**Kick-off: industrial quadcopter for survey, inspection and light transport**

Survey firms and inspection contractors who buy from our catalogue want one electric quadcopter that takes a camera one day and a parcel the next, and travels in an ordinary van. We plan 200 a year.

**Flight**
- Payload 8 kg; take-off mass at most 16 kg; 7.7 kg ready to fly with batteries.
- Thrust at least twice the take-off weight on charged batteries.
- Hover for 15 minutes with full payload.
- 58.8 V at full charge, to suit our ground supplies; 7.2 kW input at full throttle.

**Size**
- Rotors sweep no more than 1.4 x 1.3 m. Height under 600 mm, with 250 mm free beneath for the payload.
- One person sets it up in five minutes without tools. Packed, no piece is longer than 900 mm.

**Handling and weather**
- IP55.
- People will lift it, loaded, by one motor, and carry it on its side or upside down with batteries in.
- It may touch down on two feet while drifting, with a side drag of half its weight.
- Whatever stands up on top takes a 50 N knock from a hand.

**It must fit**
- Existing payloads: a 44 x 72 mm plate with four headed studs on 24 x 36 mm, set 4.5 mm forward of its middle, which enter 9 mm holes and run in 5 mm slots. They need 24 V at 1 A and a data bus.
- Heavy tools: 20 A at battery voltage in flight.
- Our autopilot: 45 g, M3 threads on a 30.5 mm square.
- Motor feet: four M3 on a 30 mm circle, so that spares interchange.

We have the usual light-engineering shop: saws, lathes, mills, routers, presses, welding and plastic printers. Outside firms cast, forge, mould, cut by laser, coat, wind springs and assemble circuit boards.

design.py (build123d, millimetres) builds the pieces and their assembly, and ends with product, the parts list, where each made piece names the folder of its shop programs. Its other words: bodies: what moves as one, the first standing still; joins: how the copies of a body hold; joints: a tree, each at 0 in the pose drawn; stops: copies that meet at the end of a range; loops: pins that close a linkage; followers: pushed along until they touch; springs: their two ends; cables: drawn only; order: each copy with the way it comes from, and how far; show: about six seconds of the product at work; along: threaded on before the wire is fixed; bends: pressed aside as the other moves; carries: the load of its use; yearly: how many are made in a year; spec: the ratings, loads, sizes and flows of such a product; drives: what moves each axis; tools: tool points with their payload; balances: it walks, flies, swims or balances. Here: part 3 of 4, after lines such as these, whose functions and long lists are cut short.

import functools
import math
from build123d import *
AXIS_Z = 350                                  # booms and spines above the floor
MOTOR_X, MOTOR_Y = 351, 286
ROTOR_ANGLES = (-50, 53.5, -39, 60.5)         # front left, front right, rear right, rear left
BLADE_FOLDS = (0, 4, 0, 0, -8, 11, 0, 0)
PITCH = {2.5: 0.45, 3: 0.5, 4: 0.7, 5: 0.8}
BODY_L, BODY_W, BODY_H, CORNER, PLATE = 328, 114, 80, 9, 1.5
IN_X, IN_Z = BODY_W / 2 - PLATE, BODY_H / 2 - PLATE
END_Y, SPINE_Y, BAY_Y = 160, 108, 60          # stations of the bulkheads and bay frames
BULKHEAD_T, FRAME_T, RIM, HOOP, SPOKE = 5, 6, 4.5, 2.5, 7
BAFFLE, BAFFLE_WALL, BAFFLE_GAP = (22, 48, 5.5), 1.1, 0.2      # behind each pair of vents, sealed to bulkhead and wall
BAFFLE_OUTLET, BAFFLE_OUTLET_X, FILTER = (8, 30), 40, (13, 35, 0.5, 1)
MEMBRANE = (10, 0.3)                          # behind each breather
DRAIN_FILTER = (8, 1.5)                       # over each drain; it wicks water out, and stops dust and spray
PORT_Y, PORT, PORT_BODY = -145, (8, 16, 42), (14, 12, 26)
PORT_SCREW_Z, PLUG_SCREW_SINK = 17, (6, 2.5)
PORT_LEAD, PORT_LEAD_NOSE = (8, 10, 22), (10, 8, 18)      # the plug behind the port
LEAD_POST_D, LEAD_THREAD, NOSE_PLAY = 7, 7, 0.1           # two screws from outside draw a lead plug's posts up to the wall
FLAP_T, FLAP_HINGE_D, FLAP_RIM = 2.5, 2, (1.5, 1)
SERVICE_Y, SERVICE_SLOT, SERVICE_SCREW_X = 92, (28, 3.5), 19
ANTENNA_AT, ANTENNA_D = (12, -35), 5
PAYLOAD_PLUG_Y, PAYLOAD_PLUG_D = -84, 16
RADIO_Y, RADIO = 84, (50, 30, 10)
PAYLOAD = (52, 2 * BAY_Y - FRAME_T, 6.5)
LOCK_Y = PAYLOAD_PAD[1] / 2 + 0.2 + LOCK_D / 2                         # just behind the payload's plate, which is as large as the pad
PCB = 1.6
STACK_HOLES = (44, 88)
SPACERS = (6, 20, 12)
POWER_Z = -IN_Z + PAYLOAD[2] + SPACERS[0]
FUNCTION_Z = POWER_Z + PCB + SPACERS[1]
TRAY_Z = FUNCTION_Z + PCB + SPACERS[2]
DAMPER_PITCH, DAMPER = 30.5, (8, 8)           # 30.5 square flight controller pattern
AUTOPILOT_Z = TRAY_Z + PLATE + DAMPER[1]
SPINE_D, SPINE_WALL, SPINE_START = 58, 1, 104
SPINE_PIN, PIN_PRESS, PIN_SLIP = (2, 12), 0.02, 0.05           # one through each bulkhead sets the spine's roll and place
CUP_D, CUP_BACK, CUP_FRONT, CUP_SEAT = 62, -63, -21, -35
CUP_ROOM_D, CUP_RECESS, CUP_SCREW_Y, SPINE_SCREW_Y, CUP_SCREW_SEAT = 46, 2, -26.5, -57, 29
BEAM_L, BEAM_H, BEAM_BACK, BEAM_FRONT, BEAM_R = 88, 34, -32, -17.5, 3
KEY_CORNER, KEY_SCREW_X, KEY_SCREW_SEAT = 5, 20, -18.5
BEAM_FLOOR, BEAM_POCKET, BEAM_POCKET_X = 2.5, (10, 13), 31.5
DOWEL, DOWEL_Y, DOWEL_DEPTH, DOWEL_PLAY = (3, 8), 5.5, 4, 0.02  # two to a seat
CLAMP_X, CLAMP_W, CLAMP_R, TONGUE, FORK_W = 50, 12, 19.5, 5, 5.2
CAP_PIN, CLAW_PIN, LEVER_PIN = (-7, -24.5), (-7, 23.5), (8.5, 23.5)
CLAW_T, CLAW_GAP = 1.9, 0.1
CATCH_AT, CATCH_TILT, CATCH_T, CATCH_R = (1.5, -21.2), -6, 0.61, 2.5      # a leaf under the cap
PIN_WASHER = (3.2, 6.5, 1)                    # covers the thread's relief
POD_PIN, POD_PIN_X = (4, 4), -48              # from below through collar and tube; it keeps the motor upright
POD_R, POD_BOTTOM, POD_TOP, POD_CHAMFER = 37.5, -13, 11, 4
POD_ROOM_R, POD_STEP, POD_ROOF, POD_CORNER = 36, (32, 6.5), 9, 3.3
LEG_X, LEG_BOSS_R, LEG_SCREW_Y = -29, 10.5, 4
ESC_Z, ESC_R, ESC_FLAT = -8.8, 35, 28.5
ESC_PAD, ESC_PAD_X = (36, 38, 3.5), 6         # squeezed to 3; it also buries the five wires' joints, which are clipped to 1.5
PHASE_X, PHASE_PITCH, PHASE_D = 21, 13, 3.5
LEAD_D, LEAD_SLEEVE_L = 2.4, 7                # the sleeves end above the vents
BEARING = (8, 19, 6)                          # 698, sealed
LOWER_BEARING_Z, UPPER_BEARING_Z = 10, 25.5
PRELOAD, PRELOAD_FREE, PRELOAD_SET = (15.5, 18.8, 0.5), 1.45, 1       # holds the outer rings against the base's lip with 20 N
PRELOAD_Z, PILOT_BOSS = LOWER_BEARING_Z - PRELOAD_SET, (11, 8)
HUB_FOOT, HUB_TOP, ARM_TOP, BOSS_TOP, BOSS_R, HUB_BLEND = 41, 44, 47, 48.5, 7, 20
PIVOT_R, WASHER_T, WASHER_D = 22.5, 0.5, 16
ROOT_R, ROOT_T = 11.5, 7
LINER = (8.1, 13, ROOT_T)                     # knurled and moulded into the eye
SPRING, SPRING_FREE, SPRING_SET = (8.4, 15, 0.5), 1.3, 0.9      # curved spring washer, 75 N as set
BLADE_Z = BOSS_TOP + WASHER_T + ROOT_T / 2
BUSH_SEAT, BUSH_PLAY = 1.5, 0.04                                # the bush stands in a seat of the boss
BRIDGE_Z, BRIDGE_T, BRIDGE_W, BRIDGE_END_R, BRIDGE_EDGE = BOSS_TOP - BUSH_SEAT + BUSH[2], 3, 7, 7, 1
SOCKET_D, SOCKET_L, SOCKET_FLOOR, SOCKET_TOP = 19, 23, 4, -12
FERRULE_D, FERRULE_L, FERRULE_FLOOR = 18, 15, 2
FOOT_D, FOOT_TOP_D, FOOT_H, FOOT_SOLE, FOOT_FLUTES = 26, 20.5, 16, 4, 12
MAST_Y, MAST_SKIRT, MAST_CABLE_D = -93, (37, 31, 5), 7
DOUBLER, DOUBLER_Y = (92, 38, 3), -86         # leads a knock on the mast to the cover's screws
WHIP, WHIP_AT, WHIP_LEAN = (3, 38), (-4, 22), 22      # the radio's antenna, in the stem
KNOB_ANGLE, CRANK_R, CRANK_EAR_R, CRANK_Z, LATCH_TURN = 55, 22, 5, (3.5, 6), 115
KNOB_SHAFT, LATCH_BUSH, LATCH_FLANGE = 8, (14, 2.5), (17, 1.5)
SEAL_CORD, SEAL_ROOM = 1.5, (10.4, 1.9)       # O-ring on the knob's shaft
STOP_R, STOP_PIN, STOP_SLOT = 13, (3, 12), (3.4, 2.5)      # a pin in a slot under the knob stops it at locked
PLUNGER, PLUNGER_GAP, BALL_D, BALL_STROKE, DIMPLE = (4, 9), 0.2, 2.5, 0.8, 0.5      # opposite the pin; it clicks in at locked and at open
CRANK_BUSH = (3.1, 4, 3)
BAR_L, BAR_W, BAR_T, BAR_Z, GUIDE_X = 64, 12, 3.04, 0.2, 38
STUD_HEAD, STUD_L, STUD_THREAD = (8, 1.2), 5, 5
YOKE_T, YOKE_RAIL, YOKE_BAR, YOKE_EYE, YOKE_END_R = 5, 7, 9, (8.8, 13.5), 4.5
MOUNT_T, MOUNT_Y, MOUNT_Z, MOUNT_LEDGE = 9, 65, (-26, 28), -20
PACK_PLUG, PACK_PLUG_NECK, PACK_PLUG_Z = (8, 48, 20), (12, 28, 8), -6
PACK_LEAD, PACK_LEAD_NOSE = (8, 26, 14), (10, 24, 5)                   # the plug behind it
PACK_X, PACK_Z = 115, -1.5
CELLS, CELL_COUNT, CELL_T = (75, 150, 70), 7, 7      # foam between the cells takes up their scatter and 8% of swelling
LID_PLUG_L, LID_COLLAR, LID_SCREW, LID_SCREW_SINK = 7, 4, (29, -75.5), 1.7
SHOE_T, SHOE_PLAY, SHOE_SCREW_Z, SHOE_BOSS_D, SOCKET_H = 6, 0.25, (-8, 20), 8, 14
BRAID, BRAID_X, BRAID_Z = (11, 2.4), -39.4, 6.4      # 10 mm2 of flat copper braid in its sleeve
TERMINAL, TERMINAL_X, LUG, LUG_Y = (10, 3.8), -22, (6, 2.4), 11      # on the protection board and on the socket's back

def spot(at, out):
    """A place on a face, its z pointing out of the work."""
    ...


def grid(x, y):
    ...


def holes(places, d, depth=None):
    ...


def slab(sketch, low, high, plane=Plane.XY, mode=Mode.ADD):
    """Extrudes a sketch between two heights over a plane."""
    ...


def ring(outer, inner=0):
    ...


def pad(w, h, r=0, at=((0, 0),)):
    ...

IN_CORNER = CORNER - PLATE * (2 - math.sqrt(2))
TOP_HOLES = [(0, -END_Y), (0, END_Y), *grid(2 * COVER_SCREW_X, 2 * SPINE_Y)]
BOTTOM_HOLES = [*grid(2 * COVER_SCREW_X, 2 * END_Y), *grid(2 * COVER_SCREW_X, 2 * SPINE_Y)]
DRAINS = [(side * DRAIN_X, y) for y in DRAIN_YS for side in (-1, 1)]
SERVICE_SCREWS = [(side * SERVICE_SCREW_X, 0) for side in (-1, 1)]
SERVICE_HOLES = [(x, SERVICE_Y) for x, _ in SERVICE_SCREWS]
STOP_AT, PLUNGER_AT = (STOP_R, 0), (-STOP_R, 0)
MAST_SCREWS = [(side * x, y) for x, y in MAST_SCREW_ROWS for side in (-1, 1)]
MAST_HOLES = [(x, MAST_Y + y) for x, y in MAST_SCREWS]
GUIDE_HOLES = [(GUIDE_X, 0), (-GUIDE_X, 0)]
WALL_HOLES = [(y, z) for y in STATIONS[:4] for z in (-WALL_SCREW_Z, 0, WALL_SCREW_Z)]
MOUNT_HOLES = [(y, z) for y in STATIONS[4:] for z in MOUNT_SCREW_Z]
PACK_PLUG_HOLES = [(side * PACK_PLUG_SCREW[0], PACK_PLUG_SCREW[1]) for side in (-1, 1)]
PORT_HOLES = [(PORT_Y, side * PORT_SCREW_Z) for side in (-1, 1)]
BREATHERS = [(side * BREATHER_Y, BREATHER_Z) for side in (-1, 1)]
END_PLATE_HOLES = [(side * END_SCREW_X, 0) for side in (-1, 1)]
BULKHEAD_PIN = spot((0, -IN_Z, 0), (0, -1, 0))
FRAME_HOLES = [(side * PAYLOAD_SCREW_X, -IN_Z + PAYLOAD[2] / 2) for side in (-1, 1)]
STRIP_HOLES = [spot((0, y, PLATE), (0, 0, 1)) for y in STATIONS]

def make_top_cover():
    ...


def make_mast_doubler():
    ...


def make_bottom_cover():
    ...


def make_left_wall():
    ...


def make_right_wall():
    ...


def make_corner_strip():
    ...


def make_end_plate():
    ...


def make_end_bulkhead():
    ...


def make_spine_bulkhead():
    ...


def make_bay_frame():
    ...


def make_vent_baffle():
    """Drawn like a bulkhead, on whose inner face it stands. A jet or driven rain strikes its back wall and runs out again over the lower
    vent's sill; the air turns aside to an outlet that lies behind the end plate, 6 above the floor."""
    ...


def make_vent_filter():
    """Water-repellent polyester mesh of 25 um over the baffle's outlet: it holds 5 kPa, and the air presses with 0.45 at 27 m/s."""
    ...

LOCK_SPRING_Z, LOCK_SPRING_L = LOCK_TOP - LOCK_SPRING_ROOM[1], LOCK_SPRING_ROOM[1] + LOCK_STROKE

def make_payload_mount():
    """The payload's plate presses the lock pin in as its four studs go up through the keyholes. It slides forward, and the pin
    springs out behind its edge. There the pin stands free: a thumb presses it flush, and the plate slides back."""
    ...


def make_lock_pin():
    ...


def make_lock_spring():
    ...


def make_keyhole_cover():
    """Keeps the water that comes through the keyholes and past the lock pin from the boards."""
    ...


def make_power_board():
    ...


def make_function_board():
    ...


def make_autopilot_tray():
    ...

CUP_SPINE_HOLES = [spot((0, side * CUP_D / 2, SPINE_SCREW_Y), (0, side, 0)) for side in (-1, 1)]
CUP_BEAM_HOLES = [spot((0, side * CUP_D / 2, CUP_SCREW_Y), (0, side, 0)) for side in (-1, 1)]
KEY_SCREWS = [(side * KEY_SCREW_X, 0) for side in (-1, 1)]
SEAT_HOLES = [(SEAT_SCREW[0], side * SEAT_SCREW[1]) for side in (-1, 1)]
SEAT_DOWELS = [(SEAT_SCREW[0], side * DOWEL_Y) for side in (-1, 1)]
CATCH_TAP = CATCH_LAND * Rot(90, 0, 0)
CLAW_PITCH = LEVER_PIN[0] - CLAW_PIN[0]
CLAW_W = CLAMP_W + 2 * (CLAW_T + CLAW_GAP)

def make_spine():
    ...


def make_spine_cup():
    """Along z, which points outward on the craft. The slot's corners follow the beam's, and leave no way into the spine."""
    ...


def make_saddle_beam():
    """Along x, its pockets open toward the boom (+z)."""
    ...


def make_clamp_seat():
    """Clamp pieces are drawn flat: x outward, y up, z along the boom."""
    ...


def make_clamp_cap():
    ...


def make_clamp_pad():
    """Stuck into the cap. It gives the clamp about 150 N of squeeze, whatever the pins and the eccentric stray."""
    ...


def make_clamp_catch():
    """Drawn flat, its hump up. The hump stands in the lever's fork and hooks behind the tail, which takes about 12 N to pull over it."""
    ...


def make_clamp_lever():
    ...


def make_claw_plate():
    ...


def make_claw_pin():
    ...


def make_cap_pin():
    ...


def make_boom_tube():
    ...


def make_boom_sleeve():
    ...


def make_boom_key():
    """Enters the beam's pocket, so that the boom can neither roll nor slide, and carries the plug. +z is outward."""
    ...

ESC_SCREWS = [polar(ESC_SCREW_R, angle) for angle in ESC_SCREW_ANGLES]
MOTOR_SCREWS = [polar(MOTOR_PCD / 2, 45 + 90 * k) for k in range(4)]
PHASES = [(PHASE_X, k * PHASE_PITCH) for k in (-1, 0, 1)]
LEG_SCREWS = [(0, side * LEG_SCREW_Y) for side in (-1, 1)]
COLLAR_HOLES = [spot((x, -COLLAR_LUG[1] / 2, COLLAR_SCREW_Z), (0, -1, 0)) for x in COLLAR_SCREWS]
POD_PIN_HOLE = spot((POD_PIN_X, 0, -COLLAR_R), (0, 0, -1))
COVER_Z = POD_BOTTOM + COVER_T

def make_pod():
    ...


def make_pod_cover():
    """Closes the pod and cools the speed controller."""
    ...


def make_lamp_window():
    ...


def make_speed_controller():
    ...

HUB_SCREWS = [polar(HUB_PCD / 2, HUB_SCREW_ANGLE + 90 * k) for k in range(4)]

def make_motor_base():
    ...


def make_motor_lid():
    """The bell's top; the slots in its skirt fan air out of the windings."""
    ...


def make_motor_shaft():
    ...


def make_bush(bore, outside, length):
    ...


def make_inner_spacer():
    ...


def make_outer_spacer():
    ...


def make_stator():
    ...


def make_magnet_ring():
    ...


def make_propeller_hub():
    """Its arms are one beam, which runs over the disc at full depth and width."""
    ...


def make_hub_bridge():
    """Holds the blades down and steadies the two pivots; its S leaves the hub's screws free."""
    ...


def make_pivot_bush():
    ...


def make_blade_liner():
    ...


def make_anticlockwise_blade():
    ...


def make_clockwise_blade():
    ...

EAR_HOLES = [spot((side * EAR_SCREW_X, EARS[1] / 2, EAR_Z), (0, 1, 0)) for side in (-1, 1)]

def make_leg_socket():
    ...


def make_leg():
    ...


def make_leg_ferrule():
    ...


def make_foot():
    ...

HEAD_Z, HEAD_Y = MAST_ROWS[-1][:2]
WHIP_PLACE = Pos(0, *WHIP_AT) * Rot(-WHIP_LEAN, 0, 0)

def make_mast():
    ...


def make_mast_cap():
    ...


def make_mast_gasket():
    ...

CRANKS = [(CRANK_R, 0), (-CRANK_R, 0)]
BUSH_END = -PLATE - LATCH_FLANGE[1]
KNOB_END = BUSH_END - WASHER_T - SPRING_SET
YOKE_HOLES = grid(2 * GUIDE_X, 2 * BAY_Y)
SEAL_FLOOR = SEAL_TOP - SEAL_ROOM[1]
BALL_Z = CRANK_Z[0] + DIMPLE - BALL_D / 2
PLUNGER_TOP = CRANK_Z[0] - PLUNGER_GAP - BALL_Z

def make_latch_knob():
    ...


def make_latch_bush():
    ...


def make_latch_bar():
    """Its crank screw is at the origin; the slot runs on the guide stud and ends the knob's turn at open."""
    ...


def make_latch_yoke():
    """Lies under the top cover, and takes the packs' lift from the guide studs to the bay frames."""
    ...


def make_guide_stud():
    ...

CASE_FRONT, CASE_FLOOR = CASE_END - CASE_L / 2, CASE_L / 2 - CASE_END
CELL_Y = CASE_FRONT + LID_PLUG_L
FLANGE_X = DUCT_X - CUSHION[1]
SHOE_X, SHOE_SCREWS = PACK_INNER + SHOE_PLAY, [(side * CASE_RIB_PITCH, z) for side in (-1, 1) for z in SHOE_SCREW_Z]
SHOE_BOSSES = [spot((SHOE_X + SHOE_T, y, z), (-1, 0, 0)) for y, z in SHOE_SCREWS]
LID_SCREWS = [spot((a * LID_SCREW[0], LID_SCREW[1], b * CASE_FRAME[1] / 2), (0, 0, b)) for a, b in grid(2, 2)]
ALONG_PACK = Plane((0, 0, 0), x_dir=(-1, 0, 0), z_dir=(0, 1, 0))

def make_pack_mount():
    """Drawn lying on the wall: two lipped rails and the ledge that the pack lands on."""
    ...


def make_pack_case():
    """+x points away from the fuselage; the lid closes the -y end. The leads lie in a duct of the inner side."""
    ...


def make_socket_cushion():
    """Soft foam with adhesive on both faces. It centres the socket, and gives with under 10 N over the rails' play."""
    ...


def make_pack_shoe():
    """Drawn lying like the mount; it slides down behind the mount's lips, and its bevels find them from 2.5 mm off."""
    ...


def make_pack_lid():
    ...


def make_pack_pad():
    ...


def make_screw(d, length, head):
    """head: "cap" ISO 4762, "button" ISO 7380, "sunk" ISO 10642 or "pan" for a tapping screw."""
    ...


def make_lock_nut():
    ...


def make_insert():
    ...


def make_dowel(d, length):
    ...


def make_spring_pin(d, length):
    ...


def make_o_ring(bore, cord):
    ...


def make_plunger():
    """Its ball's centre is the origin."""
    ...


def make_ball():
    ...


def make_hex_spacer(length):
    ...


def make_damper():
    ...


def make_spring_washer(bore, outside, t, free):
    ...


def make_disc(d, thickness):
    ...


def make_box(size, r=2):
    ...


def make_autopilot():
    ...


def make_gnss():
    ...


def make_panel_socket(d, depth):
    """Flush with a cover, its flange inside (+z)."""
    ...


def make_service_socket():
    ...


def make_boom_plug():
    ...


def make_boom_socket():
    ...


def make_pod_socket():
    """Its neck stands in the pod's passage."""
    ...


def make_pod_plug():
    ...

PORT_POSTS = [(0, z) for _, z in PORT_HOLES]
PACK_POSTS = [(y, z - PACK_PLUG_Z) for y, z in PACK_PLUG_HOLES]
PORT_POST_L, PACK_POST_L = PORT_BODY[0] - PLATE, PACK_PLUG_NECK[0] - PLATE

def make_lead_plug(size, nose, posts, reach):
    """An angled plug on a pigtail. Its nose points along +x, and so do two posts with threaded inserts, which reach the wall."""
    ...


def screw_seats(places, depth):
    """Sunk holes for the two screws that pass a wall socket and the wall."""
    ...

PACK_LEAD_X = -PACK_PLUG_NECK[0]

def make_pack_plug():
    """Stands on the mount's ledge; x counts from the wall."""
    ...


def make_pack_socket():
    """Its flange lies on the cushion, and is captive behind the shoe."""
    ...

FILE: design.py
def make_cell_block():
    pitch = (CELLS[2] - CELL_T) / (CELL_COUNT - 1)
    with BuildPart() as block:
        slab(pad(CELLS[0], CELL_T, 2, [(0, (k - (CELL_COUNT - 1) / 2) * pitch) for k in range(CELL_COUNT)]), CELL_Y + 8, CELL_Y + CELLS[1], ALONG_PACK)
        slab(pad(CELLS[0] - 5, CELLS[2] - CELL_T), CELL_Y + 8, CELL_Y + CELLS[1], ALONG_PACK)      # the foam
        slab(pad(CELLS[0], CELLS[2], 2), CELL_Y, CELL_Y + 8, ALONG_PACK)      # tabs and protection board
        slab(pad(TERMINAL[0], 2 * BRAID_Z + BRAID[0], at=[(-TERMINAL_X, 0)]), CELL_Y - TERMINAL[1], CELL_Y, ALONG_PACK)
    return block.part


FLAP_PIN = (PORT[0] + FLAP_T / 2, PORT[1] / 2 + FLAP_T)


def make_power_port():
    """x counts from the wall."""
    with BuildPart() as port:
        slab(pad(*PORT[1:], 2), 0, PORT[0], Plane.YZ)
        slab(pad(*PORT_BODY[1:], 2), -PORT_BODY[0], 0, Plane.YZ)
        slab(pad(*PORT_LEAD_NOSE[1:], 2), -PORT_BODY[0], PORT_LEAD_NOSE[0] - PORT_BODY[0], Plane.YZ, Mode.SUBTRACT)
        holes([spot((PORT[0], 0, z), (1, 0, 0)) for z in (-5.5, 5.5)], 4.5, 10)
        screw_seats([spot((PORT[0], y, z), (1, 0, 0)) for y, z in PORT_POSTS], PORT[0])
        for low, high in ((-9, -6.1), (6.1, 9)):
            slab(pad(6, 2 * FLAP_T + 1, at=[(PORT[0] - 0.5, FLAP_PIN[1] - 0.6)]) - pad(FLAP_T * 2, PORT[1], at=[(PORT[0] + FLAP_T, 0)]), low, high)
        slab(Pos(FLAP_PIN) * ring(FLAP_HINGE_D / 2 - 0.05), -7, 7)
    return port.part


def make_port_flap():
    """Standing open; its hinge is the z axis."""
    middle, (rim, hollow) = [(-FLAP_T - PORT[1] / 2 - 0.5, 0)], FLAP_RIM
    with BuildPart() as flap:
        slab(ring(FLAP_T / 2 + 0.6), -6, 6)
        slab(pad(5, FLAP_T, at=[(2.5, 0)]), -6, 6)
        slab(pad(PORT[1] - 1, PORT[2], 2, middle), -FLAP_T / 2, FLAP_T / 2, ALONG_PACK)
        slab(pad(PORT[1] - 1 - 2 * rim, PORT[2] - 2 * rim, 1, middle), -FLAP_T / 2, hollow - FLAP_T / 2, ALONG_PACK, Mode.SUBTRACT)
        holes([(0, 0)], FLAP_HINGE_D)
    return flap.part


# ---- Places

FRAME = Pos(0, 0, AXIS_Z)
FLAT_TO_END = Rot(90, 0, 0)                   # a flat piece's y up, its z toward -y
OUTWARD = Rot(-90, 0, 0)                      # z toward +y
FLAT_TO_SPINE = Rot(0, 0, 180) * FLAT_TO_END  # y up, z toward +y
FLAT_TO_SIDE = Location(Plane.YZ)             # x along y, y up, z along x
FLIP = Rot(180, 0, 0)
SIDES = [FRAME, FRAME * Rot(0, 0, 180)]       # right and left
HALVES = SIDES[::-1]                          # front and rear
ENDS = [half * Pos(0, MOTOR_Y, 0) for half in HALVES]
SADDLES = [end * OUTWARD for end in ENDS]
BOOMS = [end * FLAT_TO_END for end in ENDS]
CLAMPS = [end * Pos(side * CLAMP_X, 0, 0) * FLAT_TO_SIDE for end in ENDS for side in (1, -1)]
CLAMP_FACES = [Location(), FLIP] * 2          # pin heads outboard, nuts inboard
PODS = [end * Rot(0, 0, turn) * Pos(MOTOR_X, 0, 0) for end in ENDS for turn in (0, 180)]
ROTORS = [Pos(pod.position) * Rot(0, 0, angle) for pod, angle in zip(PODS, ROTOR_ANGLES)]
PIVOT_PLACES = [rotor * Rot(0, 0, turn) * Pos(PIVOT_R, 0, 0) for rotor in ROTORS for turn in (0, 180)]
BLADES = [pivot * Pos(0, 0, BLADE_Z) * Rot(0, 0, fold) for pivot, fold in zip(PIVOT_PLACES, BLADE_FOLDS)]
SOCKETS = [pod * Pos(LEG_X, 0, SOCKET_TOP) for pod in PODS]
FEET = [pod * Pos(LEG_X, 0, -AXIS_Z) for pod in PODS]
WALLS = [side * Pos(IN_X, 0, 0) * FLAT_TO_SIDE for side in SIDES]
STRIPS = [FRAME * Pos(a * (IN_X - IN_CORNER / 2), 0, b * (IN_Z - IN_CORNER / 2)) * Rot(0, math.degrees(math.atan2(a, b)), 0) for a, b in grid(2, 2)]
END_PLATES = [half * Pos(0, END_Y + BULKHEAD_T / 2, 0) * OUTWARD for half in HALVES]
BULKHEADS = [half * Pos(0, y, 0) * FLAT_TO_SPINE for half in HALVES for y in (SPINE_Y, END_Y)]
BAY_FRAMES = [half * Pos(0, BAY_Y, 0) * FLAT_TO_END for half in HALVES]
TOP, FLOOR = FRAME * Pos(0, 0, BODY_H / 2), FRAME * Pos(0, 0, -IN_Z)
CEILING = FRAME * Pos(0, 0, IN_Z)
MAST = TOP * Pos(0, MAST_Y, 0)
PACKS = [side * Pos(PACK_X, 0, PACK_Z) for side in SIDES]
BAFFLES = [half * Pos(0, END_Y - BULKHEAD_T / 2, 0) * FLAT_TO_END * Rot(0, 0, turn) for half in HALVES for turn in (0, 180)]
LOCK = FLOOR * Pos(0, LOCK_Y, 0)
PORT_PLACE = FRAME * Pos(BODY_W / 2, PORT_Y, 0)


def each(frames, *places):
    return [frame * place for frame in frames for place in places]


def on(points, z, down=False):
    return [Pos(x, y, z) * (FLIP if down else Location()) for x, y in points]


def through_clamps(points, z, down=False):
    """Places on the outboard (z > 0) or inboard side of each clamp."""
    return [clamp * Pos(point) * face * place for clamp, face in zip(CLAMPS, CLAMP_FACES) for point in points for place in on([(0, 0)], z, down)]


STACK, DAMPERS = grid(*STACK_HOLES), grid(DAMPER_PITCH, DAMPER_PITCH)
CLAW_MIDDLE = (CLAW_PIN[0] + CLAW_PITCH / 2, CLAW_PIN[1])
AT = {
    "Payload mount": [FLOOR],
    "Lock pin": [LOCK],
    "Lock spring": [LOCK * Pos(0, 0, LOCK_SPRING_Z)],
    "Keyhole cover": [FLOOR * Pos(0, 0, PAYLOAD[2])],
    "Bay frame": BAY_FRAMES,
    "Frame screw": each(BAY_FRAMES, *on(FRAME_HOLES, -FRAME_T / 2, True)),
    "Short spacer": each([FLOOR], *on(STACK, PAYLOAD[2])),
    "Power board": [FRAME * Pos(0, 0, POWER_Z)],
    "Long spacer": each([FRAME], *on(STACK, POWER_Z + PCB)),
    "Function board": [FRAME * Pos(0, 0, FUNCTION_Z)],
    "Tray spacer": each([FRAME], *on(STACK, FUNCTION_Z + PCB)),
    "Autopilot tray": [FRAME * Pos(0, 0, TRAY_Z)],
    "Tray screw": each([FRAME], *on(STACK, TRAY_Z + PLATE)),
    "Damper": each([FRAME], *on(DAMPERS, TRAY_Z + PLATE)),
    "Damper nut": each([FRAME], *on(DAMPERS, TRAY_Z, True)),
    "Autopilot": [FRAME * Pos(0, 0, AUTOPILOT_Z)],
    "Radio": [FLOOR * Pos(0, RADIO_Y, 0)],
    "Payload socket": [FLOOR * Pos(0, PAYLOAD_PLUG_Y, 0)],
    "Bottom cover": [FLOOR * Pos(0, 0, -PLATE)],
    "Drain filter": each([FLOOR], *on(DRAINS, 0)),
    "Bottom screw": each([FLOOR], *on(BOTTOM_HOLES, -PLATE, True)),
    "Top cover": [CEILING],
    "Top screw": each([TOP], *on(TOP_HOLES, 0)),
    "Service socket": [CEILING * Pos(0, SERVICE_Y, 0) * FLIP],
    "Service screw": each([TOP], *on(SERVICE_HOLES, 0)),
    "Antenna socket": [CEILING * Pos(ANTENNA_AT) * FLIP],
    "Right wall": WALLS[:1],
    "Left wall": WALLS[1:],
    "Breather membrane": each(WALLS, *on(BREATHERS, 0, True)),
    "Wall screw": each(WALLS, *on(WALL_HOLES, PLATE)),
    "Corner strip": STRIPS,
    "Strip screw": each(STRIPS, *STRIP_HOLES),
    "End plate": END_PLATES,
    "End screw": each(END_PLATES, *on(END_PLATE_HOLES, PLATE)),
    "End bulkhead": BULKHEADS[1::2],
    "Spine bulkhead": BULKHEADS[::2],
    "Spine pin": each(BULKHEADS, BULKHEAD_PIN * Pos(0, 0, -SPINE_PIN[1])),
    "Vent baffle": BAFFLES,
    "Vent filter": each(BAFFLES, Pos(BAFFLE_OUTLET_X, 0, BAFFLE[2])),
    "Power port": [PORT_PLACE],
    "Port screw": each(WALLS[:1], *on(PORT_HOLES, PLATE + PORT[0] - PLUG_SCREW_SINK[1])),
    "Port flap": [PORT_PLACE * Pos(FLAP_PIN)],
    "Port lead plug": [PORT_PLACE * Pos(-PORT_BODY[0], 0, 0)],
    "Pack mount": each(WALLS, Pos(0, 0, PLATE)),
    "Mount screw": each(WALLS, *on(MOUNT_HOLES, PLATE + MOUNT_T)),
    "Pack plug": each(SIDES, Pos(BODY_W / 2, 0, 0)),
    "Plug screw": each(WALLS, *on(PACK_PLUG_HOLES, PLATE + PACK_PLUG[0] - PLUG_SCREW_SINK[1])),
    "Pack lead plug": each(SIDES, Pos(BODY_W / 2 + PACK_LEAD_X, 0, PACK_PLUG_Z)),
    "Mast doubler": [CEILING * Pos(0, 0, -DOUBLER[2])],
    "Mast gasket": [MAST],
    "Mast": [MAST],
    "Mast insert": each([MAST], *on(MAST_SCREWS, 0, True)),
    "Mast screw": each([CEILING], *on(MAST_HOLES, -DOUBLER[2], True)),
    "Antenna": [MAST * WHIP_PLACE],
    "GNSS module": [MAST * Pos(0, HEAD_Y, HEAD_Z)],
    "Mast cap": [MAST * Pos(0, HEAD_Y, HEAD_Z)],
    "Latch bush": [TOP],
    "Knob seal": [TOP * Pos(0, 0, SEAL_FLOOR + SEAL_CORD / 2)],
    "Latch knob": [TOP],
    "Knob insert": [TOP * Pos(0, 0, KNOB_END) * FLIP],
    "Thrust washer": [TOP * Pos(0, 0, BUSH_END) * FLIP],
    "Knob spring": [TOP * Pos(0, 0, BUSH_END - WASHER_T) * FLIP],
    "Knob washer": [TOP * Pos(0, 0, KNOB_END - 1)],
    "Knob screw": [TOP * Pos(0, 0, KNOB_END - 1) * FLIP],
    "Latch bar": each(SIDES, Pos(CRANK_R, 0, BODY_H / 2 + BAR_Z)),
    "Crank bush": each([TOP], *on(CRANKS, BAR_Z + BAR_T)),
    "Crank screw": each([TOP], *on(CRANKS, BAR_Z + BAR_T + CRANK_BUSH[2])),
    "Guide stud": each([TOP], *on(GUIDE_HOLES, STUD_L - PLATE)),
    "Latch yoke": [CEILING * Pos(0, 0, -YOKE_T)],
    "Yoke screw": each([CEILING], *on(YOKE_HOLES, 0)),
    "Stop pin": each([CEILING], *on([STOP_AT], -YOKE_T)),
    "Detent plunger": each([TOP], *on([PLUNGER_AT], BALL_Z)),
    "Detent ball": each([TOP], *on([PLUNGER_AT], BALL_Z)),
    "Spine": each(HALVES, Pos(0, SPINE_START, 0) * OUTWARD),
    "Spine cup": SADDLES,
    "Spine screw": each(SADDLES, *CUP_SPINE_HOLES),
    "Saddle beam": SADDLES,
    "Beam screw": each(SADDLES, *(hole * Pos(0, 0, CUP_SCREW_SEAT - CUP_D / 2) for hole in CUP_BEAM_HOLES)),
    "Boom socket": SADDLES,
    "Socket screw": each(SADDLES, *on(KEY_SCREWS, BEAM_BACK + BEAM_FLOOR + 1.5)),
    "Seat dowel": through_clamps(SEAT_DOWELS, -CLAMP_W / 2 - 3.5),
    "Clamp seat": CLAMPS,
    "Seat screw": through_clamps(SEAT_HOLES, CLAMP_W / 2),
    "Clamp cap": CLAMPS,
    "Clamp pad": CLAMPS,
    "Cap pin": through_clamps([CAP_PIN], CLAMP_W / 2),
    "Cap washer": through_clamps([CAP_PIN], -CLAMP_W / 2, True),
    "Cap nut": through_clamps([CAP_PIN], -CLAMP_W / 2 - PIN_WASHER[2], True),
    "Claw plate": through_clamps([CLAW_MIDDLE], CLAW_W / 2 - CLAW_T) + through_clamps([CLAW_MIDDLE], -CLAW_W / 2),
    "Claw pin": through_clamps([CLAW_PIN, LEVER_PIN], CLAW_W / 2),
    "Claw washer": through_clamps([CLAW_PIN, LEVER_PIN], -CLAW_W / 2, True),
    "Claw nut": through_clamps([CLAW_PIN, LEVER_PIN], -CLAW_W / 2 - PIN_WASHER[2], True),
    "Clamp lever": CLAMPS,
    "Clamp catch": each(CLAMPS, CATCH_TAP * Pos(0, 0, CATCH_T) * FLIP),
    "Catch screw": each(CLAMPS, CATCH_TAP * Pos(0, 0, CATCH_T)),
    "Boom tube": BOOMS,
    "Boom sleeve": BOOMS,
    "Boom key": SADDLES,
    "Key screw": each(SADDLES, *on(KEY_SCREWS, KEY_SCREW_SEAT, True)),
    "Boom plug": SADDLES,
    "Pod": PODS,
    "Pod socket": PODS,
    "Pod plug": PODS,
    "Pod pin": each(PODS, POD_PIN_HOLE),
    "Collar screw": each(PODS, *COLLAR_HOLES),
    "Lamp window": PODS,
    "Speed controller": each(PODS, Pos(0, 0, ESC_Z)),
    "Thermal pad": each(PODS, Pos(ESC_PAD_X, 0, COVER_Z)),
    "Pod cover": PODS,
    "Cover screw": each(PODS, *on(ESC_SCREWS, POD_BOTTOM, True)),
    "Motor base": PODS,
    "Motor screw": each(PODS, *on(MOTOR_SCREWS, POD_ROOF, True)),
    "Lead sleeve": each(PODS, *on(PHASES, POD_ROOF - 0.2)),
    "Stator": PODS,
    "Bearing outer ring": each(PODS, Pos(0, 0, UPPER_BEARING_Z), Pos(0, 0, LOWER_BEARING_Z)),
    "Bearing inner ring": each(PODS, Pos(0, 0, UPPER_BEARING_Z), Pos(0, 0, LOWER_BEARING_Z)),
    "Outer spacer": each(PODS, Pos(0, 0, LOWER_BEARING_Z + BEARING[2])),
    "Inner spacer": each(PODS, Pos(0, 0, LOWER_BEARING_Z + BEARING[2])),
    "Preload washer": each(PODS, Pos(0, 0, PRELOAD_Z)),
    "Motor lid": ROTORS,
    "Motor shaft": ROTORS,
    "Magnet ring": ROTORS,
    "Shaft washer": each(ROTORS, Pos(0, 0, LOWER_BEARING_Z - 1)),
    "Shaft screw": each(ROTORS, Pos(0, 0, LOWER_BEARING_Z - 1) * FLIP),
    "Propeller hub": ROTORS,
    "Hub screw": each(ROTORS, *on(HUB_SCREWS, ARM_TOP)),
    "Pivot bush": each(PIVOT_PLACES, Pos(0, 0, BOSS_TOP - BUSH_SEAT)),
    "Lower blade washer": each(PIVOT_PLACES, Pos(0, 0, BOSS_TOP)),
    "Upper blade washer": each(PIVOT_PLACES, Pos(0, 0, BLADE_Z + ROOT_T / 2)),
    "Blade spring": each(PIVOT_PLACES, Pos(0, 0, BRIDGE_Z - SPRING_SET)),
    "Clockwise blade": BLADES[0:2] + BLADES[4:6],
    "Anticlockwise blade": BLADES[2:4] + BLADES[6:8],
    "Blade liner": BLADES,
    "Hub bridge": each(ROTORS, Pos(0, 0, BRIDGE_Z)),
    "Pivot screw": each(PIVOT_PLACES, Pos(0, 0, BRIDGE_Z + BRIDGE_T)),
    "Leg socket": SOCKETS,
    "Leg socket screw": each(SOCKETS, *on(LEG_SCREWS, -SOCKET_FLOOR, True)),
    "Leg clamp screw": each(SOCKETS, *EAR_HOLES),
    "Leg": each(FEET, Pos(0, 0, FOOT_SOLE + FERRULE_FLOOR)),
    "Leg ferrule": each(FEET, Pos(0, 0, FOOT_SOLE)),
    "Foot": FEET,
    "Pack case": PACKS,
    "Shoe insert": each(PACKS, *SHOE_BOSSES),
    "Pack shoe": each(PACKS, Pos(SHOE_X, 0, 0) * FLAT_TO_SIDE),
    "Shoe screw": each(PACKS, *(boss * Pos(0, 0, SHOE_T) for boss in SHOE_BOSSES)),
    "Pack pad": each(PACKS, Pos(0, CASE_FLOOR, 0) * FLAT_TO_END),
    "Cell block": PACKS,
    "Socket cushion": each(PACKS, Pos(FLANGE_X, 0, 0) * FLAT_TO_SIDE),
    "Pack socket": PACKS,
    "Pack lid": PACKS,
    "Lid screw": each(PACKS, *(hole * Pos(0, 0, -LID_SCREW_SINK) for hole in LID_SCREWS)),
}


def placed(name, piece):
    return [place * piece for place in AT[name]]


if __name__ == "__main__":
    shell_screw, lock_nut, insert = make_screw(2.5, 6, "button"), make_lock_nut(), make_insert()
    ptfe_washer, pin_washer, spring_washer = make_bush(LINER[0], WASHER_D, WASHER_T), make_bush(*PIN_WASHER), make_spring_washer(*SPRING, SPRING_FREE)
    assembly = Compound(children=[
        *placed("Payload mount", make_payload_mount()),  # Payload mount
        *placed("Lock pin", make_lock_pin()),  # Lock pin
        *placed("Lock spring", make_lock_spring()),  # Lock spring
        *placed("Keyhole cover", make_keyhole_cover()),  # Keyhole cover
        *placed("Bay frame", make_bay_frame()),  # Bay frame
        *placed("Frame screw", make_screw(3, 12, "button")),  # Frame screw
        *placed("Short spacer", make_hex_spacer(SPACERS[0])),  # Short spacer
        *placed("Power board", make_power_board()),  # Power board
        *placed("Long spacer", make_hex_spacer(SPACERS[1])),  # Long spacer
        *placed("Function board", make_function_board()),  # Function board
        *placed("Tray spacer", make_hex_spacer(SPACERS[2])),  # Tray spacer
        *placed("Autopilot tray", make_autopilot_tray()),  # Autopilot tray
        *placed("Tray screw", make_screw(3, 6, "button")),  # Tray screw
        *placed("Damper", make_damper()),  # Damper
        *placed("Damper nut", lock_nut),  # Damper nut
        *placed("Autopilot", make_autopilot()),  # Autopilot
        *placed("Radio", make_box(RADIO)),  # Radio
        *placed("Payload socket", make_panel_socket(PAYLOAD_PLUG_D, 10)),  # Payload socket
        *placed("Bottom cover", make_bottom_cover()),  # Bottom cover
        *placed("Drain filter", make_disc(*DRAIN_FILTER)),  # Drain filter
        *placed("Bottom screw", shell_screw),  # Bottom screw
        *placed("Top cover", make_top_cover()),  # Top cover
        *placed("Top screw", shell_screw),  # Top screw
        *placed("Service socket", make_service_socket()),  # Service socket
        *placed("Service screw", shell_screw),  # Service screw
        *placed("Antenna socket", make_panel_socket(ANTENNA_D, 5)),  # Antenna socket
        *placed("Right wall", make_right_wall()),  # Right wall
        *placed("Left wall", make_left_wall()),  # Left wall
        *placed("Breather membrane", make_disc(*MEMBRANE)),  # Breather membrane
        *placed("Wall screw", shell_screw),  # Wall screw
        *placed("Corner strip", make_corner_strip()),  # Corner strip
        *placed("Strip screw", shell_screw),  # Strip screw
        *placed("End plate", make_end_plate()),  # End plate
        *placed("End screw", shell_screw),  # End screw
        *placed("End bulkhead", make_end_bulkhead()),  # End bulkhead
        *placed("Spine bulkhead", make_spine_bulkhead()),  # Spine bulkhead
        *placed("Spine pin", make_dowel(*SPINE_PIN)),  # Spine pin
        *placed("Vent baffle", make_vent_baffle()),  # Vent baffle
        *placed("Vent filter", make_vent_filter()),  # Vent filter
        *placed("Power port", make_power_port()),  # Power port
        *placed("Port screw", make_screw(3, 12, "button")),  # Port screw
        *placed("Port flap", make_port_flap()),  # Port flap
        *placed("Port lead plug", make_lead_plug(PORT_LEAD, PORT_LEAD_NOSE, PORT_POSTS, PORT_POST_L)),  # Port lead plug
        *placed("Pack mount", make_pack_mount()),  # Pack mount
        *placed("Mount screw", make_screw(3, 16, "sunk")),  # Mount screw
        *placed("Pack plug", make_pack_plug()),  # Pack plug
        *placed("Plug screw", make_screw(3, 12, "button")),  # Plug screw

        *placed("Pack lead plug", make_lead_plug(PACK_LEAD, PACK_LEAD_NOSE, PACK_POSTS, PACK_POST_L)),  # Pack lead plug
        *placed("Mast doubler", make_mast_doubler()),  # Mast doubler
        *placed("Mast gasket", make_mast_gasket()),  # Mast gasket
        *placed("Mast", make_mast()),  # Mast
        *placed("Mast insert", insert),  # Mast insert
        *placed("Mast screw", make_screw(3, 10, "button")),  # Mast screw
        *placed("Antenna", make_dowel(*WHIP)),  # Antenna
        *placed("GNSS module", make_gnss()),  # GNSS module
        *placed("Mast cap", make_mast_cap()),  # Mast cap
        *placed("Latch bush", make_latch_bush()),  # Latch bush
        *placed("Knob seal", make_o_ring(KNOB_SHAFT, SEAL_CORD)),  # Knob seal
        *placed("Latch knob", make_latch_knob()),  # Latch knob
        *placed("Knob insert", insert),  # Knob insert
        *placed("Thrust washer", ptfe_washer),  # Thrust washer
        *placed("Knob spring", spring_washer),  # Knob spring
        *placed("Knob washer", make_bush(3.2, 12, 1)),  # Knob washer
        *placed("Knob screw", make_screw(3, 6, "button")),  # Knob screw
        *placed("Latch bar", make_latch_bar()),  # Latch bar
        *placed("Crank bush", make_bush(*CRANK_BUSH)),  # Crank bush
        *placed("Crank screw", make_screw(3, 6, "cap")),  # Crank screw
        *placed("Guide stud", make_guide_stud()),  # Guide stud
        *placed("Latch yoke", make_latch_yoke()),  # Latch yoke
        *placed("Yoke screw", make_screw(3, 10, "sunk")),  # Yoke screw
        *placed("Stop pin", make_dowel(*STOP_PIN)),  # Stop pin
        *placed("Detent plunger", make_plunger()),  # Detent plunger
        *placed("Detent ball", make_ball()),  # Detent ball
        *placed("Spine", make_spine()),  # Spine
        *placed("Spine cup", make_spine_cup()),  # Spine cup
        *placed("Spine screw", make_screw(2.9, 6.5, "pan")),  # Spine screw
        *placed("Saddle beam", make_saddle_beam()),  # Saddle beam
        *placed("Beam screw", make_screw(3, 16, "cap")),  # Beam screw
        *placed("Boom socket", make_boom_socket()),  # Boom socket
        *placed("Socket screw", make_screw(2.5, 4, "button")),  # Socket screw
        *placed("Seat dowel", make_dowel(*DOWEL)),  # Seat dowel
        *placed("Clamp seat", make_clamp_seat()),  # Clamp seat
        *placed("Seat screw", make_screw(3, 20, "button")),  # Seat screw
        *placed("Clamp cap", make_clamp_cap()),  # Clamp cap
        *placed("Clamp pad", make_clamp_pad()),  # Clamp pad
        *placed("Cap pin", make_cap_pin()),  # Cap pin
        *placed("Cap washer", pin_washer),  # Cap washer
        *placed("Cap nut", lock_nut),  # Cap nut
        *placed("Claw plate", make_claw_plate()),  # Claw plate
        *placed("Claw pin", make_claw_pin()),  # Claw pin
        *placed("Claw washer", pin_washer),  # Claw washer
        *placed("Claw nut", lock_nut),  # Claw nut
        *placed("Clamp lever", make_clamp_lever()),  # Clamp lever
        *placed("Clamp catch", make_clamp_catch()),  # Clamp catch
        *placed("Catch screw", make_screw(2.5, 4, "button")),  # Catch screw
        *placed("Boom tube", make_boom_tube()),  # Boom tube
        *placed("Boom sleeve", make_boom_sleeve()),  # Boom sleeve
        *placed("Boom key", make_boom_key()),  # Boom key
        *placed("Key screw", make_screw(2.2, 6.5, "pan")),  # Key screw
        *placed("Boom plug", make_boom_plug()),  # Boom plug
        *placed("Pod", make_pod()),  # Pod
        *placed("Pod socket", make_pod_socket()),  # Pod socket
        *placed("Pod plug", make_pod_plug()),  # Pod plug
        *placed("Pod pin", make_spring_pin(*POD_PIN)),  # Pod pin
        *placed("Collar screw", make_screw(3, 12, "cap")),  # Collar screw
        *placed("Lamp window", make_lamp_window()),  # Lamp window
        *placed("Speed controller", make_speed_controller()),  # Speed controller
        *placed("Thermal pad", make_box(ESC_PAD)),  # Thermal pad
        *placed("Pod cover", make_pod_cover()),  # Pod cover
        *placed("Cover screw", make_screw(2.5, 12, "sunk")),  # Cover screw
        *placed("Motor base", make_motor_base()),  # Motor base
        *placed("Motor screw", make_screw(3, 8, "button")),  # Motor screw
        *placed("Lead sleeve", make_bush(LEAD_D, PHASE_D - 0.05, LEAD_SLEEVE_L)),  # Lead sleeve
        *placed("Stator", make_stator()),  # Stator
        *placed("Bearing outer ring", make_bush(11.6, BEARING[1], BEARING[2])),  # Bearing outer ring
        *placed("Bearing inner ring", make_bush(BEARING[0], 11.5, BEARING[2])),  # Bearing inner ring
        *placed("Outer spacer", make_outer_spacer()),  # Outer spacer
        *placed("Inner spacer", make_inner_spacer()),  # Inner spacer
        *placed("Preload washer", make_spring_washer(*PRELOAD, PRELOAD_FREE)),  # Preload washer
        *placed("Motor lid", make_motor_lid()),  # Motor lid
        *placed("Motor shaft", make_motor_shaft()),  # Motor shaft
        *placed("Magnet ring", make_magnet_ring()),  # Magnet ring
        *placed("Shaft washer", make_bush(4.3, 11, 1)),  # Shaft washer
        *placed("Shaft screw", make_screw(4, 8, "button")),  # Shaft screw
        *placed("Propeller hub", make_propeller_hub()),  # Propeller hub
        *placed("Hub screw", make_screw(3, 12, "button")),  # Hub screw
        *placed("Pivot bush", make_pivot_bush()),  # Pivot bush
        *placed("Lower blade washer", ptfe_washer),  # Lower blade washer
        *placed("Upper blade washer", ptfe_washer),  # Upper blade washer
        *placed("Blade spring", spring_washer),  # Blade spring
        *placed("Clockwise blade", make_clockwise_blade()),  # Clockwise blade
        *placed("Anticlockwise blade", make_anticlockwise_blade()),  # Anticlockwise blade
        *placed("Blade liner", make_blade_liner()),  # Blade liner
        *placed("Hub bridge", make_hub_bridge()),  # Hub bridge
        *placed("Pivot screw", make_screw(4, 20, "sunk")),  # Pivot screw
        *placed("Leg socket", make_leg_socket()),  # Leg socket
        *placed("Leg socket screw", make_screw(3, 10, "cap")),  # Leg socket screw
        *placed("Leg clamp screw", make_screw(2.5, 8, "cap")),  # Leg clamp screw
        *placed("Leg", make_leg()),  # Leg
        *placed("Leg ferrule", make_leg_ferrule()),  # Leg ferrule
        *placed("Foot", make_foot()),  # Foot
        *placed("Pack case", make_pack_case()),  # Pack case
        *placed("Shoe insert", insert),  # Shoe insert
        *placed("Pack shoe", make_pack_shoe()),  # Pack shoe
        *placed("Shoe screw", make_screw(3, 12, "sunk")),  # Shoe screw
        *placed("Pack pad", make_pack_pad()),  # Pack pad
        *placed("Cell block", make_cell_block()),  # Cell block
        *placed("Socket cushion", make_socket_cushion()),  # Socket cushion
        *placed("Pack socket", make_pack_socket()),  # Pack socket
        *placed("Pack lid", make_pack_lid()),  # Pack lid
        *placed("Lid screw", make_screw(2.2, 9.5, "pan")),  # Lid screw
    ])


# ---- Product

def of(names, k=0, shares=1):
    """The copies of these pieces; with shares, only those of the k-th pod, boom, clamp or pack."""
    return [f"{name}-{i + 1}" for name in names.split(", ") for size in [len(AT[name]) // shares] for i in range(k * size, (k + 1) * size)]


def point(frame, *at):
    return [round(v, 3) for v in (frame * Pos(*at)).position]


def way(frame, *along):
    return [round(v, 5) for v in (frame * Pos(*along)).position - frame.position]


def put(copies, frame, along, travel):
    return {"put": copies, "from": way(frame, *along), "travel": travel}


def driven(names, k=0, shares=1, travel=25):
    """Steps for screws, pins and nuts, each of which comes along its own axis."""
    steps = {}
    for copy in of(names, k, shares):
        name, number = copy.rsplit("-", 1)
        steps.setdefault(tuple(way(AT[name][int(number) - 1], 0, 0, 1)), []).append(copy)
    return [{"put": copies, "from": list(along), "travel": travel} for along, copies in steps.items()]


def made(material, finish, *names, **more):
    return {name: {"folder": name.lower().replace(" ", "_"), "material": material, "finish": finish, **more} for name in names}


def bought(what, *names, **more):
    return {name: {"bought": what, **more} for name in names}


def thread(male, d, start, end):
    return {"male": male, "d": d, "pitch": PITCH[d], "from": list(start), "to": list(end)}


def post_threads(posts, reach):
    return [thread(False, 3, (reach, y, z), (reach - LEAD_THREAD, y, z)) for y, z in posts]


CARBON, ANODISED, NYLON, BLACK_STEEL = "#2b2b2e plastic", "#17171a anodised aluminium", "#262628 plastic", "blackened steel"
CARBON_TUBE = "#2b2b2e anodised aluminium"
MOTOR = "frameless outer-rotor motor 6210, 24N28P, 130 rpm/V, 58.8 V 35 A"
BALL_PLUNGER = "spring ball plunger M4 x 9, 8 to 14 N"
POWER_PORT = "panel socket with flap, 2-pole 90 A 60 V"
pieces = {
    **made("phenolic laminate", CARBON, "Top cover", "Bottom cover", "Left wall", "Right wall", "Corner strip", "End plate", "Pack mount", "Pack shoe",
           "Autopilot tray", "Mast doubler", "Keyhole cover"),
    **made("aluminium 6061-T6", CARBON_TUBE, "Spine"),
    **made("aluminium 7075-T6", CARBON_TUBE, "Boom tube", "Leg"),
    **made("aluminium 6061-T6", ANODISED, "End bulkhead", "Spine bulkhead", "Bay frame", "Payload mount", "Spine cup", "Saddle beam", "Boom sleeve",
           "Boom key", "Pod", "Pod cover", "Motor base", "Motor lid", "Leg socket", "Leg ferrule", "Latch yoke", "Latch bush"),
    **made("aluminium 6061-T6", "aluminium", "Inner spacer", "Outer spacer"),
    **made("aluminium 7075-T6", ANODISED, "Clamp seat", "Clamp cap", "Clamp lever", "Claw plate", "Propeller hub", "Hub bridge", "Pivot bush", "Latch bar"),
    **made("stainless spring steel 301", BLACK_STEEL, "Clamp catch", flexible=True),
    **made("stainless steel 303", "stainless steel", "Claw pin", "Cap pin", "Guide stud", "Motor shaft", "Lock pin"),
    **made("stainless steel 304", "stainless steel", "Lock spring"),
    **made("brass C360", "brass", "Blade liner"),
    **made("PA6-GF30", "#343438 plastic", "Clockwise blade", "Anticlockwise blade"),
    **made("PA12", NYLON, "Mast", "Mast cap", "Latch knob", "Pack lid", "Vent baffle"),
    **made("PC-ABS V0", NYLON, "Pack case"),
    **made("PC", "#d8d8d4 plastic", "Lamp window"),
    **made("TPE", "#8e9394 plastic", "Foot"),
    **made("foam", "black foam", "Pack pad", "Socket cushion", "Mast gasket"),      # closed cells
    **made("fabric", "black fabric", "Vent filter"),
    **made("FR4", "green plastic", "Power board", "Function board", "Speed controller"),
    # Every screw in a metal thread goes in with medium threadlocker
    **bought("ISO7380 M2.5x6", "Bottom screw", "Top screw", "Wall screw", "Strip screw", "End screw", "Service screw", finish="stainless steel"),
    **bought("ISO7380 M2.5x4", "Socket screw", "Catch screw", finish=BLACK_STEEL),
    **bought("ISO7380 M3x6", "Tray screw", "Knob screw"),
    **bought("ISO7380 M3x8", "Motor screw"),
    **bought("ISO7380 M3x10", "Mast screw", finish=BLACK_STEEL),
    **bought("ISO7380 M3x12", "Hub screw", finish=BLACK_STEEL),
    **bought("ISO7380 M3x12", "Frame screw", "Port screw", "Plug screw", finish="stainless steel"),
    **bought("ISO7380 M3x20", "Seat screw", finish=BLACK_STEEL),
    **bought("ISO7380 M4x8", "Shaft screw"),
    **bought("ISO4762 M2.5x8", "Leg clamp screw", finish=BLACK_STEEL),
    **bought("ISO4762 M3x6", "Crank screw", finish="stainless steel"),
    **bought("ISO4762 M3x10", "Leg socket screw"),
    **bought("ISO4762 M3x12", "Collar screw", finish=BLACK_STEEL),
    **bought("ISO4762 M3x16", "Beam screw", finish=BLACK_STEEL),
    **bought("ISO10642 M2.5x12", "Cover screw", finish=BLACK_STEEL),
    **bought("ISO10642 M3x10", "Yoke screw"),
    **bought("ISO10642 M3x12", "Shoe screw", finish=BLACK_STEEL),
    **bought("ISO10642 M3x16", "Mount screw", finish=BLACK_STEEL),
    **bought("ISO10642 M4x20", "Pivot screw", finish=BLACK_STEEL),
    **bought("TAPPING 2.9x6.5", "Spine screw", finish="stainless steel"),
    **bought("TAPPING 2.2x6.5", "Key screw"),
    **bought("TAPPING 2.2x9.5", "Lid screw", finish=BLACK_STEEL),
    **bought("ISO10511 M3", "Damper nut"),
    **bought("ISO10511 M3", "Cap nut", "Claw nut", finish="#b5262c paint"),
    **bought("INSERT M3x6", "Mast insert", "Knob insert", "Shoe insert"),
    **bought("ISO2338 2x12", "Spine pin"),
    **bought("ISO2338 3x8", "Seat dowel"),
    **bought("ISO2338 3x12", "Stop pin"),
    **bought("slotted spring pin 4 x 4, ISO 8752", "Pod pin", material="stainless steel", finish=BLACK_STEEL),
    **bought("ORING 8x1.5", "Knob seal", material="rubber EPDM"),
    **bought(BALL_PLUNGER, "Detent plunger", material="stainless steel", finish="stainless steel",
             threads=[thread(True, PLUNGER[0], (0, 0, PLUNGER_TOP), (0, 0, PLUNGER_TOP - PLUNGER[1]))]),
    **bought(BALL_PLUNGER, "Detent ball", material="stainless steel", finish="stainless steel"),
    **bought("curved spring washer 15.5 x 18.8 x 0.5, 1.45 free", "Preload washer", material="stainless spring steel 301", finish=BLACK_STEEL, flexible=True),
    **bought("self-adhesive vent membrane 10 on polyester backing, IP67", "Breather membrane", material="PET", finish="black plastic"),
    **bought("self-adhesive wicking filter disc 8 x 1.5, bonded polyester fibre, 20 um", "Drain filter", material="PET", finish="black plastic"),
    **bought("curved spring washer 8.4 x 15 x 0.5, 1.3 free", "Knob spring", "Blade spring", material="stainless spring steel 301", finish=BLACK_STEEL, flexible=True),
    **bought("self-adhesive EPDM pad 10 x 11 x 2, 70 Shore A", "Clamp pad", material="rubber EPDM", finish="black rubber"),
    **bought("brass spacer 3.1 x 4 x 3", "Crank bush", material="brass", finish="brass"),
    **bought("silicone sleeve 2.4 x 3.5 x 7", "Lead sleeve", material="silicone", finish="black rubber"),
    **bought("BEARING 698", "Bearing inner ring", "Bearing outer ring"),
    **bought("aluminium washer 3.2 x 6.5 x 1", "Cap washer", "Claw washer", material="aluminium", finish="#b5262c paint"),
    **bought("washer 3.2 x 12 x 1", "Knob washer", material="stainless steel", finish="stainless steel"),
    **bought("washer 4.3 x 11 x 1", "Shaft washer", material="stainless steel", finish="stainless steel"),
    **bought("PTFE washer 8.1 x 16 x 0.5", "Lower blade washer", "Upper blade washer", "Thrust washer", material="PTFE", finish="black plastic"),
    **{name: {"bought": f"aluminium hex spacer M3 x {length}, male-female", "material": "aluminium", "finish": ANODISED,
              "threads": [thread(True, 3, (0, 0, 0), (0, 0, -6)), thread(False, 3, (0, 0, length), (0, 0, length - 5))]}
       for name, length in zip(("Short spacer", "Long spacer", "Tray spacer"), SPACERS)},
    **bought("silicone gel mount 8 x 8, M3 studs, 0.35 N/mm", "Damper", finish="black rubber", grams=1.2,      # 28 Hz under the autopilot; the rotors turn at 47 Hz and more
             threads=[thread(True, 3, (0, 0, 0), (0, 0, -6)), thread(True, 3, (0, 0, DAMPER[1]), (0, 0, DAMPER[1] + 4))]),
    **bought("insulating silicone thermal pad 36 x 38 x 3.5", "Thermal pad", material="silicone", finish="#7f9cc0 plastic"),
    **bought(MOTOR, "Stator", finish="copper", grams=128),
    **bought(MOTOR, "Magnet ring", finish=BLACK_STEEL, grams=45),
    **bought("autopilot with IMU and barometer, 5 V 3 W", "Autopilot", finish="#c8621e plastic", grams=45,
             threads=[thread(False, 3, (x, y, 0), (x, y, 5)) for x, y in DAMPERS]),
    **bought("telemetry and control radio 12 V 4 W", "Radio", finish="aluminium", grams=30),
    **bought("2.4 GHz whip antenna 3 x 38, with coaxial lead", "Antenna", finish="black plastic", grams=2),
    **bought("RTK GNSS receiver with compass and antenna, 5 V 1 W", "GNSS module", finish="#d9d2bd plastic", grams=25),
    **bought("waterproof payload socket, 8-pole 24 V 3 A, flush", "Payload socket", finish="black plastic", grams=6),
    **bought("service socket, 16-pole USB and CAN, flush, IP67 when open", "Service socket", finish="black plastic", grams=3,
             threads=[thread(False, 2.5, (x, y, 0), (x, y, 5)) for x, y in SERVICE_SCREWS]),
    **bought("sealed MCX socket for a second antenna, flush", "Antenna socket", finish="stainless steel", grams=1),
    **bought(POWER_PORT, "Power port", finish="black plastic", grams=14),
    **bought(POWER_PORT, "Port flap", finish="black plastic", grams=2),
    **bought("keyed angled screw-locking plug, 2-pole 90 A 60 V", "Port lead plug", finish="#d9a521 plastic", grams=9, threads=post_threads(PORT_POSTS, PORT_POST_L)),
    **bought("keyed angled screw-locking plug 2 x 150 A + 2 signal, 60 V", "Pack lead plug", finish="#d9a521 plastic", grams=12,
             threads=post_threads(PACK_POSTS, PACK_POST_L)),
    **bought("keyed hybrid plug 2 x 40 A + 4 signal, 60 V", "Pod plug", finish="#d9a521 plastic", grams=3),
    **bought("keyed hybrid socket 2 x 40 A + 4 signal, 60 V, with pigtails", "Pod socket", finish="#d9a521 plastic", grams=4),
    **bought("waterproof hybrid plug 2 x 90 A + 6 signal, 60 V", "Boom plug", finish="#d9a521 plastic", grams=9),
    **bought("waterproof hybrid panel socket 2 x 90 A + 6 signal, 60 V", "Boom socket", finish="#d9a521 plastic", grams=12),
    **bought("waterproof anti-spark battery blade plug with guide pins, 2 x 150 A + 2 signal, 60 V", "Pack plug", finish="black plastic", grams=19),
    **bought("waterproof float-mount battery blade socket with sprung contacts, 2 x 150 A + 2 signal, 60 V", "Pack socket", finish="black plastic", grams=20),
    **bought("lithium-ion battery 7S 25.2 V 14.9 Ah 10C, sealed, with compression pads, 150 A fuse, protection board and thermistor", "Cell block",
             finish="#3c3f52 plastic", grams=1380),
}

BOOM_NAMES, PACK_NAMES = ("front boom", "rear boom"), ("right pack", "left pack")
ROTOR_NAMES = ("front left rotor", "front right rotor", "rear right rotor", "rear left rotor")
BLADE_COPIES = [*of("Clockwise blade", 0, 2), *of("Anticlockwise blade", 0, 2), *of("Clockwise blade", 1, 2), *of("Anticlockwise blade", 1, 2)]
OUTER_PLATES, INNER_PLATES = of("Claw plate", 0, 2), of("Claw plate", 1, 2)
UP, DOWN = (0, 0, 1), (0, 0, -1)

bodies = {
    "frame": ["Payload mount-1"],
    **{name: of("Boom tube, Boom sleeve, Boom key, Key screw, Boom plug, Pod, Pod socket, Pod plug, Pod pin, Collar screw, Lamp window, Speed controller, "
                "Thermal pad, Pod cover, Cover screw, Motor base, Motor screw, Lead sleeve, Stator, Bearing outer ring, Outer spacer, Preload washer, "
                "Leg socket, Leg socket screw, Leg clamp screw", k, 2) for k, name in enumerate(BOOM_NAMES)},
    **{f"leg {k + 1}": of("Leg, Leg ferrule, Foot", k, 4) for k in range(4)},
    **{name: of("Motor lid, Motor shaft, Magnet ring, Bearing inner ring, Inner spacer, Shaft washer, Shaft screw, Propeller hub, Hub screw, "
                "Pivot bush, Lower blade washer, Upper blade washer, Blade spring, Hub bridge, Pivot screw", k, 4) for k, name in enumerate(ROTOR_NAMES)},
    **{f"blade {k + 1}": [copy, f"Blade liner-{k + 1}"] for k, copy in enumerate(BLADE_COPIES)},
    **{f"cap {k + 1}": of("Clamp cap, Clamp pad, Clamp catch, Catch screw, Cap pin, Cap washer, Cap nut", k, 4) for k in range(4)},
    **{f"claw {k + 1}": [OUTER_PLATES[k], INNER_PLATES[k], *of("Claw pin, Claw washer, Claw nut", k, 4)] for k in range(4)},
    **{f"lever {k + 1}": of("Clamp lever", k, 4) for k in range(4)},
    "knob": of("Latch knob, Knob insert, Thrust washer, Knob spring, Knob washer, Knob screw"),
    **{f"bar {k + 1}": of("Latch bar, Crank bush, Crank screw", k, 2) for k in range(2)},
    **{name: of("Pack case, Shoe insert, Pack shoe, Shoe screw, Pack pad, Cell block, Socket cushion, Pack socket, Pack lid, Lid screw", k, 2)
       for k, name in enumerate(PACK_NAMES)},
    "flap": ["Port flap-1"],
    "detent": ["Detent ball-1"],
    "payload pin": ["Lock pin-1"],
}

joins = [
    *([a, b, how] for names, how in (("Spine, End bulkhead", "glue"), ("Spine, Spine bulkhead", "glue"), ("Spine, Spine cup", "glue"),
                                     ("Boom tube, Boom sleeve", "glue"), ("Boom sleeve, Boom key", "glue"), ("Boom key, Boom plug", "glue"),
                                     ("Boom tube, Pod", "clamp"), ("Leg, Leg ferrule", "glue"), ("Leg ferrule, Foot", "press"),
                                     ("Pod, Lamp window", "glue"), ("Pod, Lead sleeve", "glue"), ("Pod cover, Thermal pad", "glue"),
                                     ("Motor base, Stator", "glue"), ("Motor lid, Magnet ring", "glue"), ("Motor lid, Motor shaft", "press"),
                                     ("Saddle beam, Seat dowel", "press"), ("Clamp cap, Clamp pad", "glue"), ("End bulkhead, Vent baffle", "glue"),
                                     ("Vent baffle, Vent filter", "glue"), ("Bottom cover, Drain filter", "glue"), ("Socket cushion, Pack socket", "glue"),
                                     ("Mast, Mast insert", "press"), ("Mast, Mast cap", "glue"), ("Mast, GNSS module", "glue"),
                                     ("Latch knob, Knob insert", "press"), ("Top cover, Latch bush", "glue"), ("Top cover, Mast doubler", "glue"),
                                     ("Top cover, Service socket", "glue"), ("Top cover, Antenna socket", "glue"), ("Bottom cover, Radio", "glue"),
                                     ("Bottom cover, Payload socket", "glue"), ("Payload mount, Keyhole cover", "glue"), ("Pack case, Pack pad", "glue"),
                                     ("Pack case, Socket cushion", "glue"), ("Pack case, Shoe insert", "press"), ("Pack pad, Cell block", "glue"),
                                     ("Motor base, Lead sleeve", "glue"), ("Pod, Pod socket", "glue"), ("Pod socket, Pod plug", "press"),
                                     ("Pod, Pod pin", "press"), ("Latch yoke, Stop pin", "press"), ("Mast, Antenna", "glue"))
      for first, second in [names.split(", ")] for k, a in enumerate(of(first)) for b in of(second, k, len(AT[first]))),
    *([bulkhead, pin, "press"] for k in range(2) for bulkhead, pin in zip(of("Spine bulkhead, End bulkhead", k, 2), of("Spine pin", k, 2))),
    *([plate, pin, "press"] for k, plate in enumerate(OUTER_PLATES) for pin in of("Claw pin", k, 4)),
    *([blade, liner, "overmould"] for blade, liner in zip(BLADE_COPIES, of("Blade liner"))),
    # The shell's seams, what passes through it and what its screws go into are bedded in peelable silicone sealant
    *([plate, frame, "glue"] for plate in of("Right wall, Left wall, Corner strip") for frame in of("End bulkhead, Spine bulkhead, Bay frame")),
    *([wall, copy, "glue"] for k, wall in enumerate(of("Right wall, Left wall"))
      for copy in [*of("Corner strip", 1 - k, 2), *of("Pack plug, Breather membrane", k, 2)]),
    *(["Top cover-1", copy, "glue"] for copy in [*of("Corner strip")[1::2], *of("End bulkhead, Spine bulkhead, Latch yoke")]),
    *(["Bottom cover-1", copy, "glue"] for copy in [*of("Corner strip")[::2], *of("End bulkhead, Spine bulkhead, Payload mount")]),
    *([*pair, "glue"] for names in (("End bulkhead", "End plate"), ("Spine cup", "Saddle beam"), ("Saddle beam", "Boom socket")) for pair in zip(*map(of, names))),
    ["Right wall-1", "Power port-1", "glue"],
]

LEVER_OPEN, CLAW_OPEN, CAP_OPEN = 150, 60, 100
LEVER_END, CLAW_END, CAP_END = 167, 137, 201


def hinge(name, on_body, frame, at=(0, 0, 0), axis=UP, **more):
    return {"name": name, "type": "hinge", "on": on_body, "moves": name, "at": point(frame, *at), "axis": way(frame, *axis), **more}


def released(*clamps):
    return {f"{part} {k + 1}": angle for k in clamps for part, angle in (("lever", LEVER_OPEN), ("claw", CLAW_OPEN), ("cap", CAP_OPEN))}
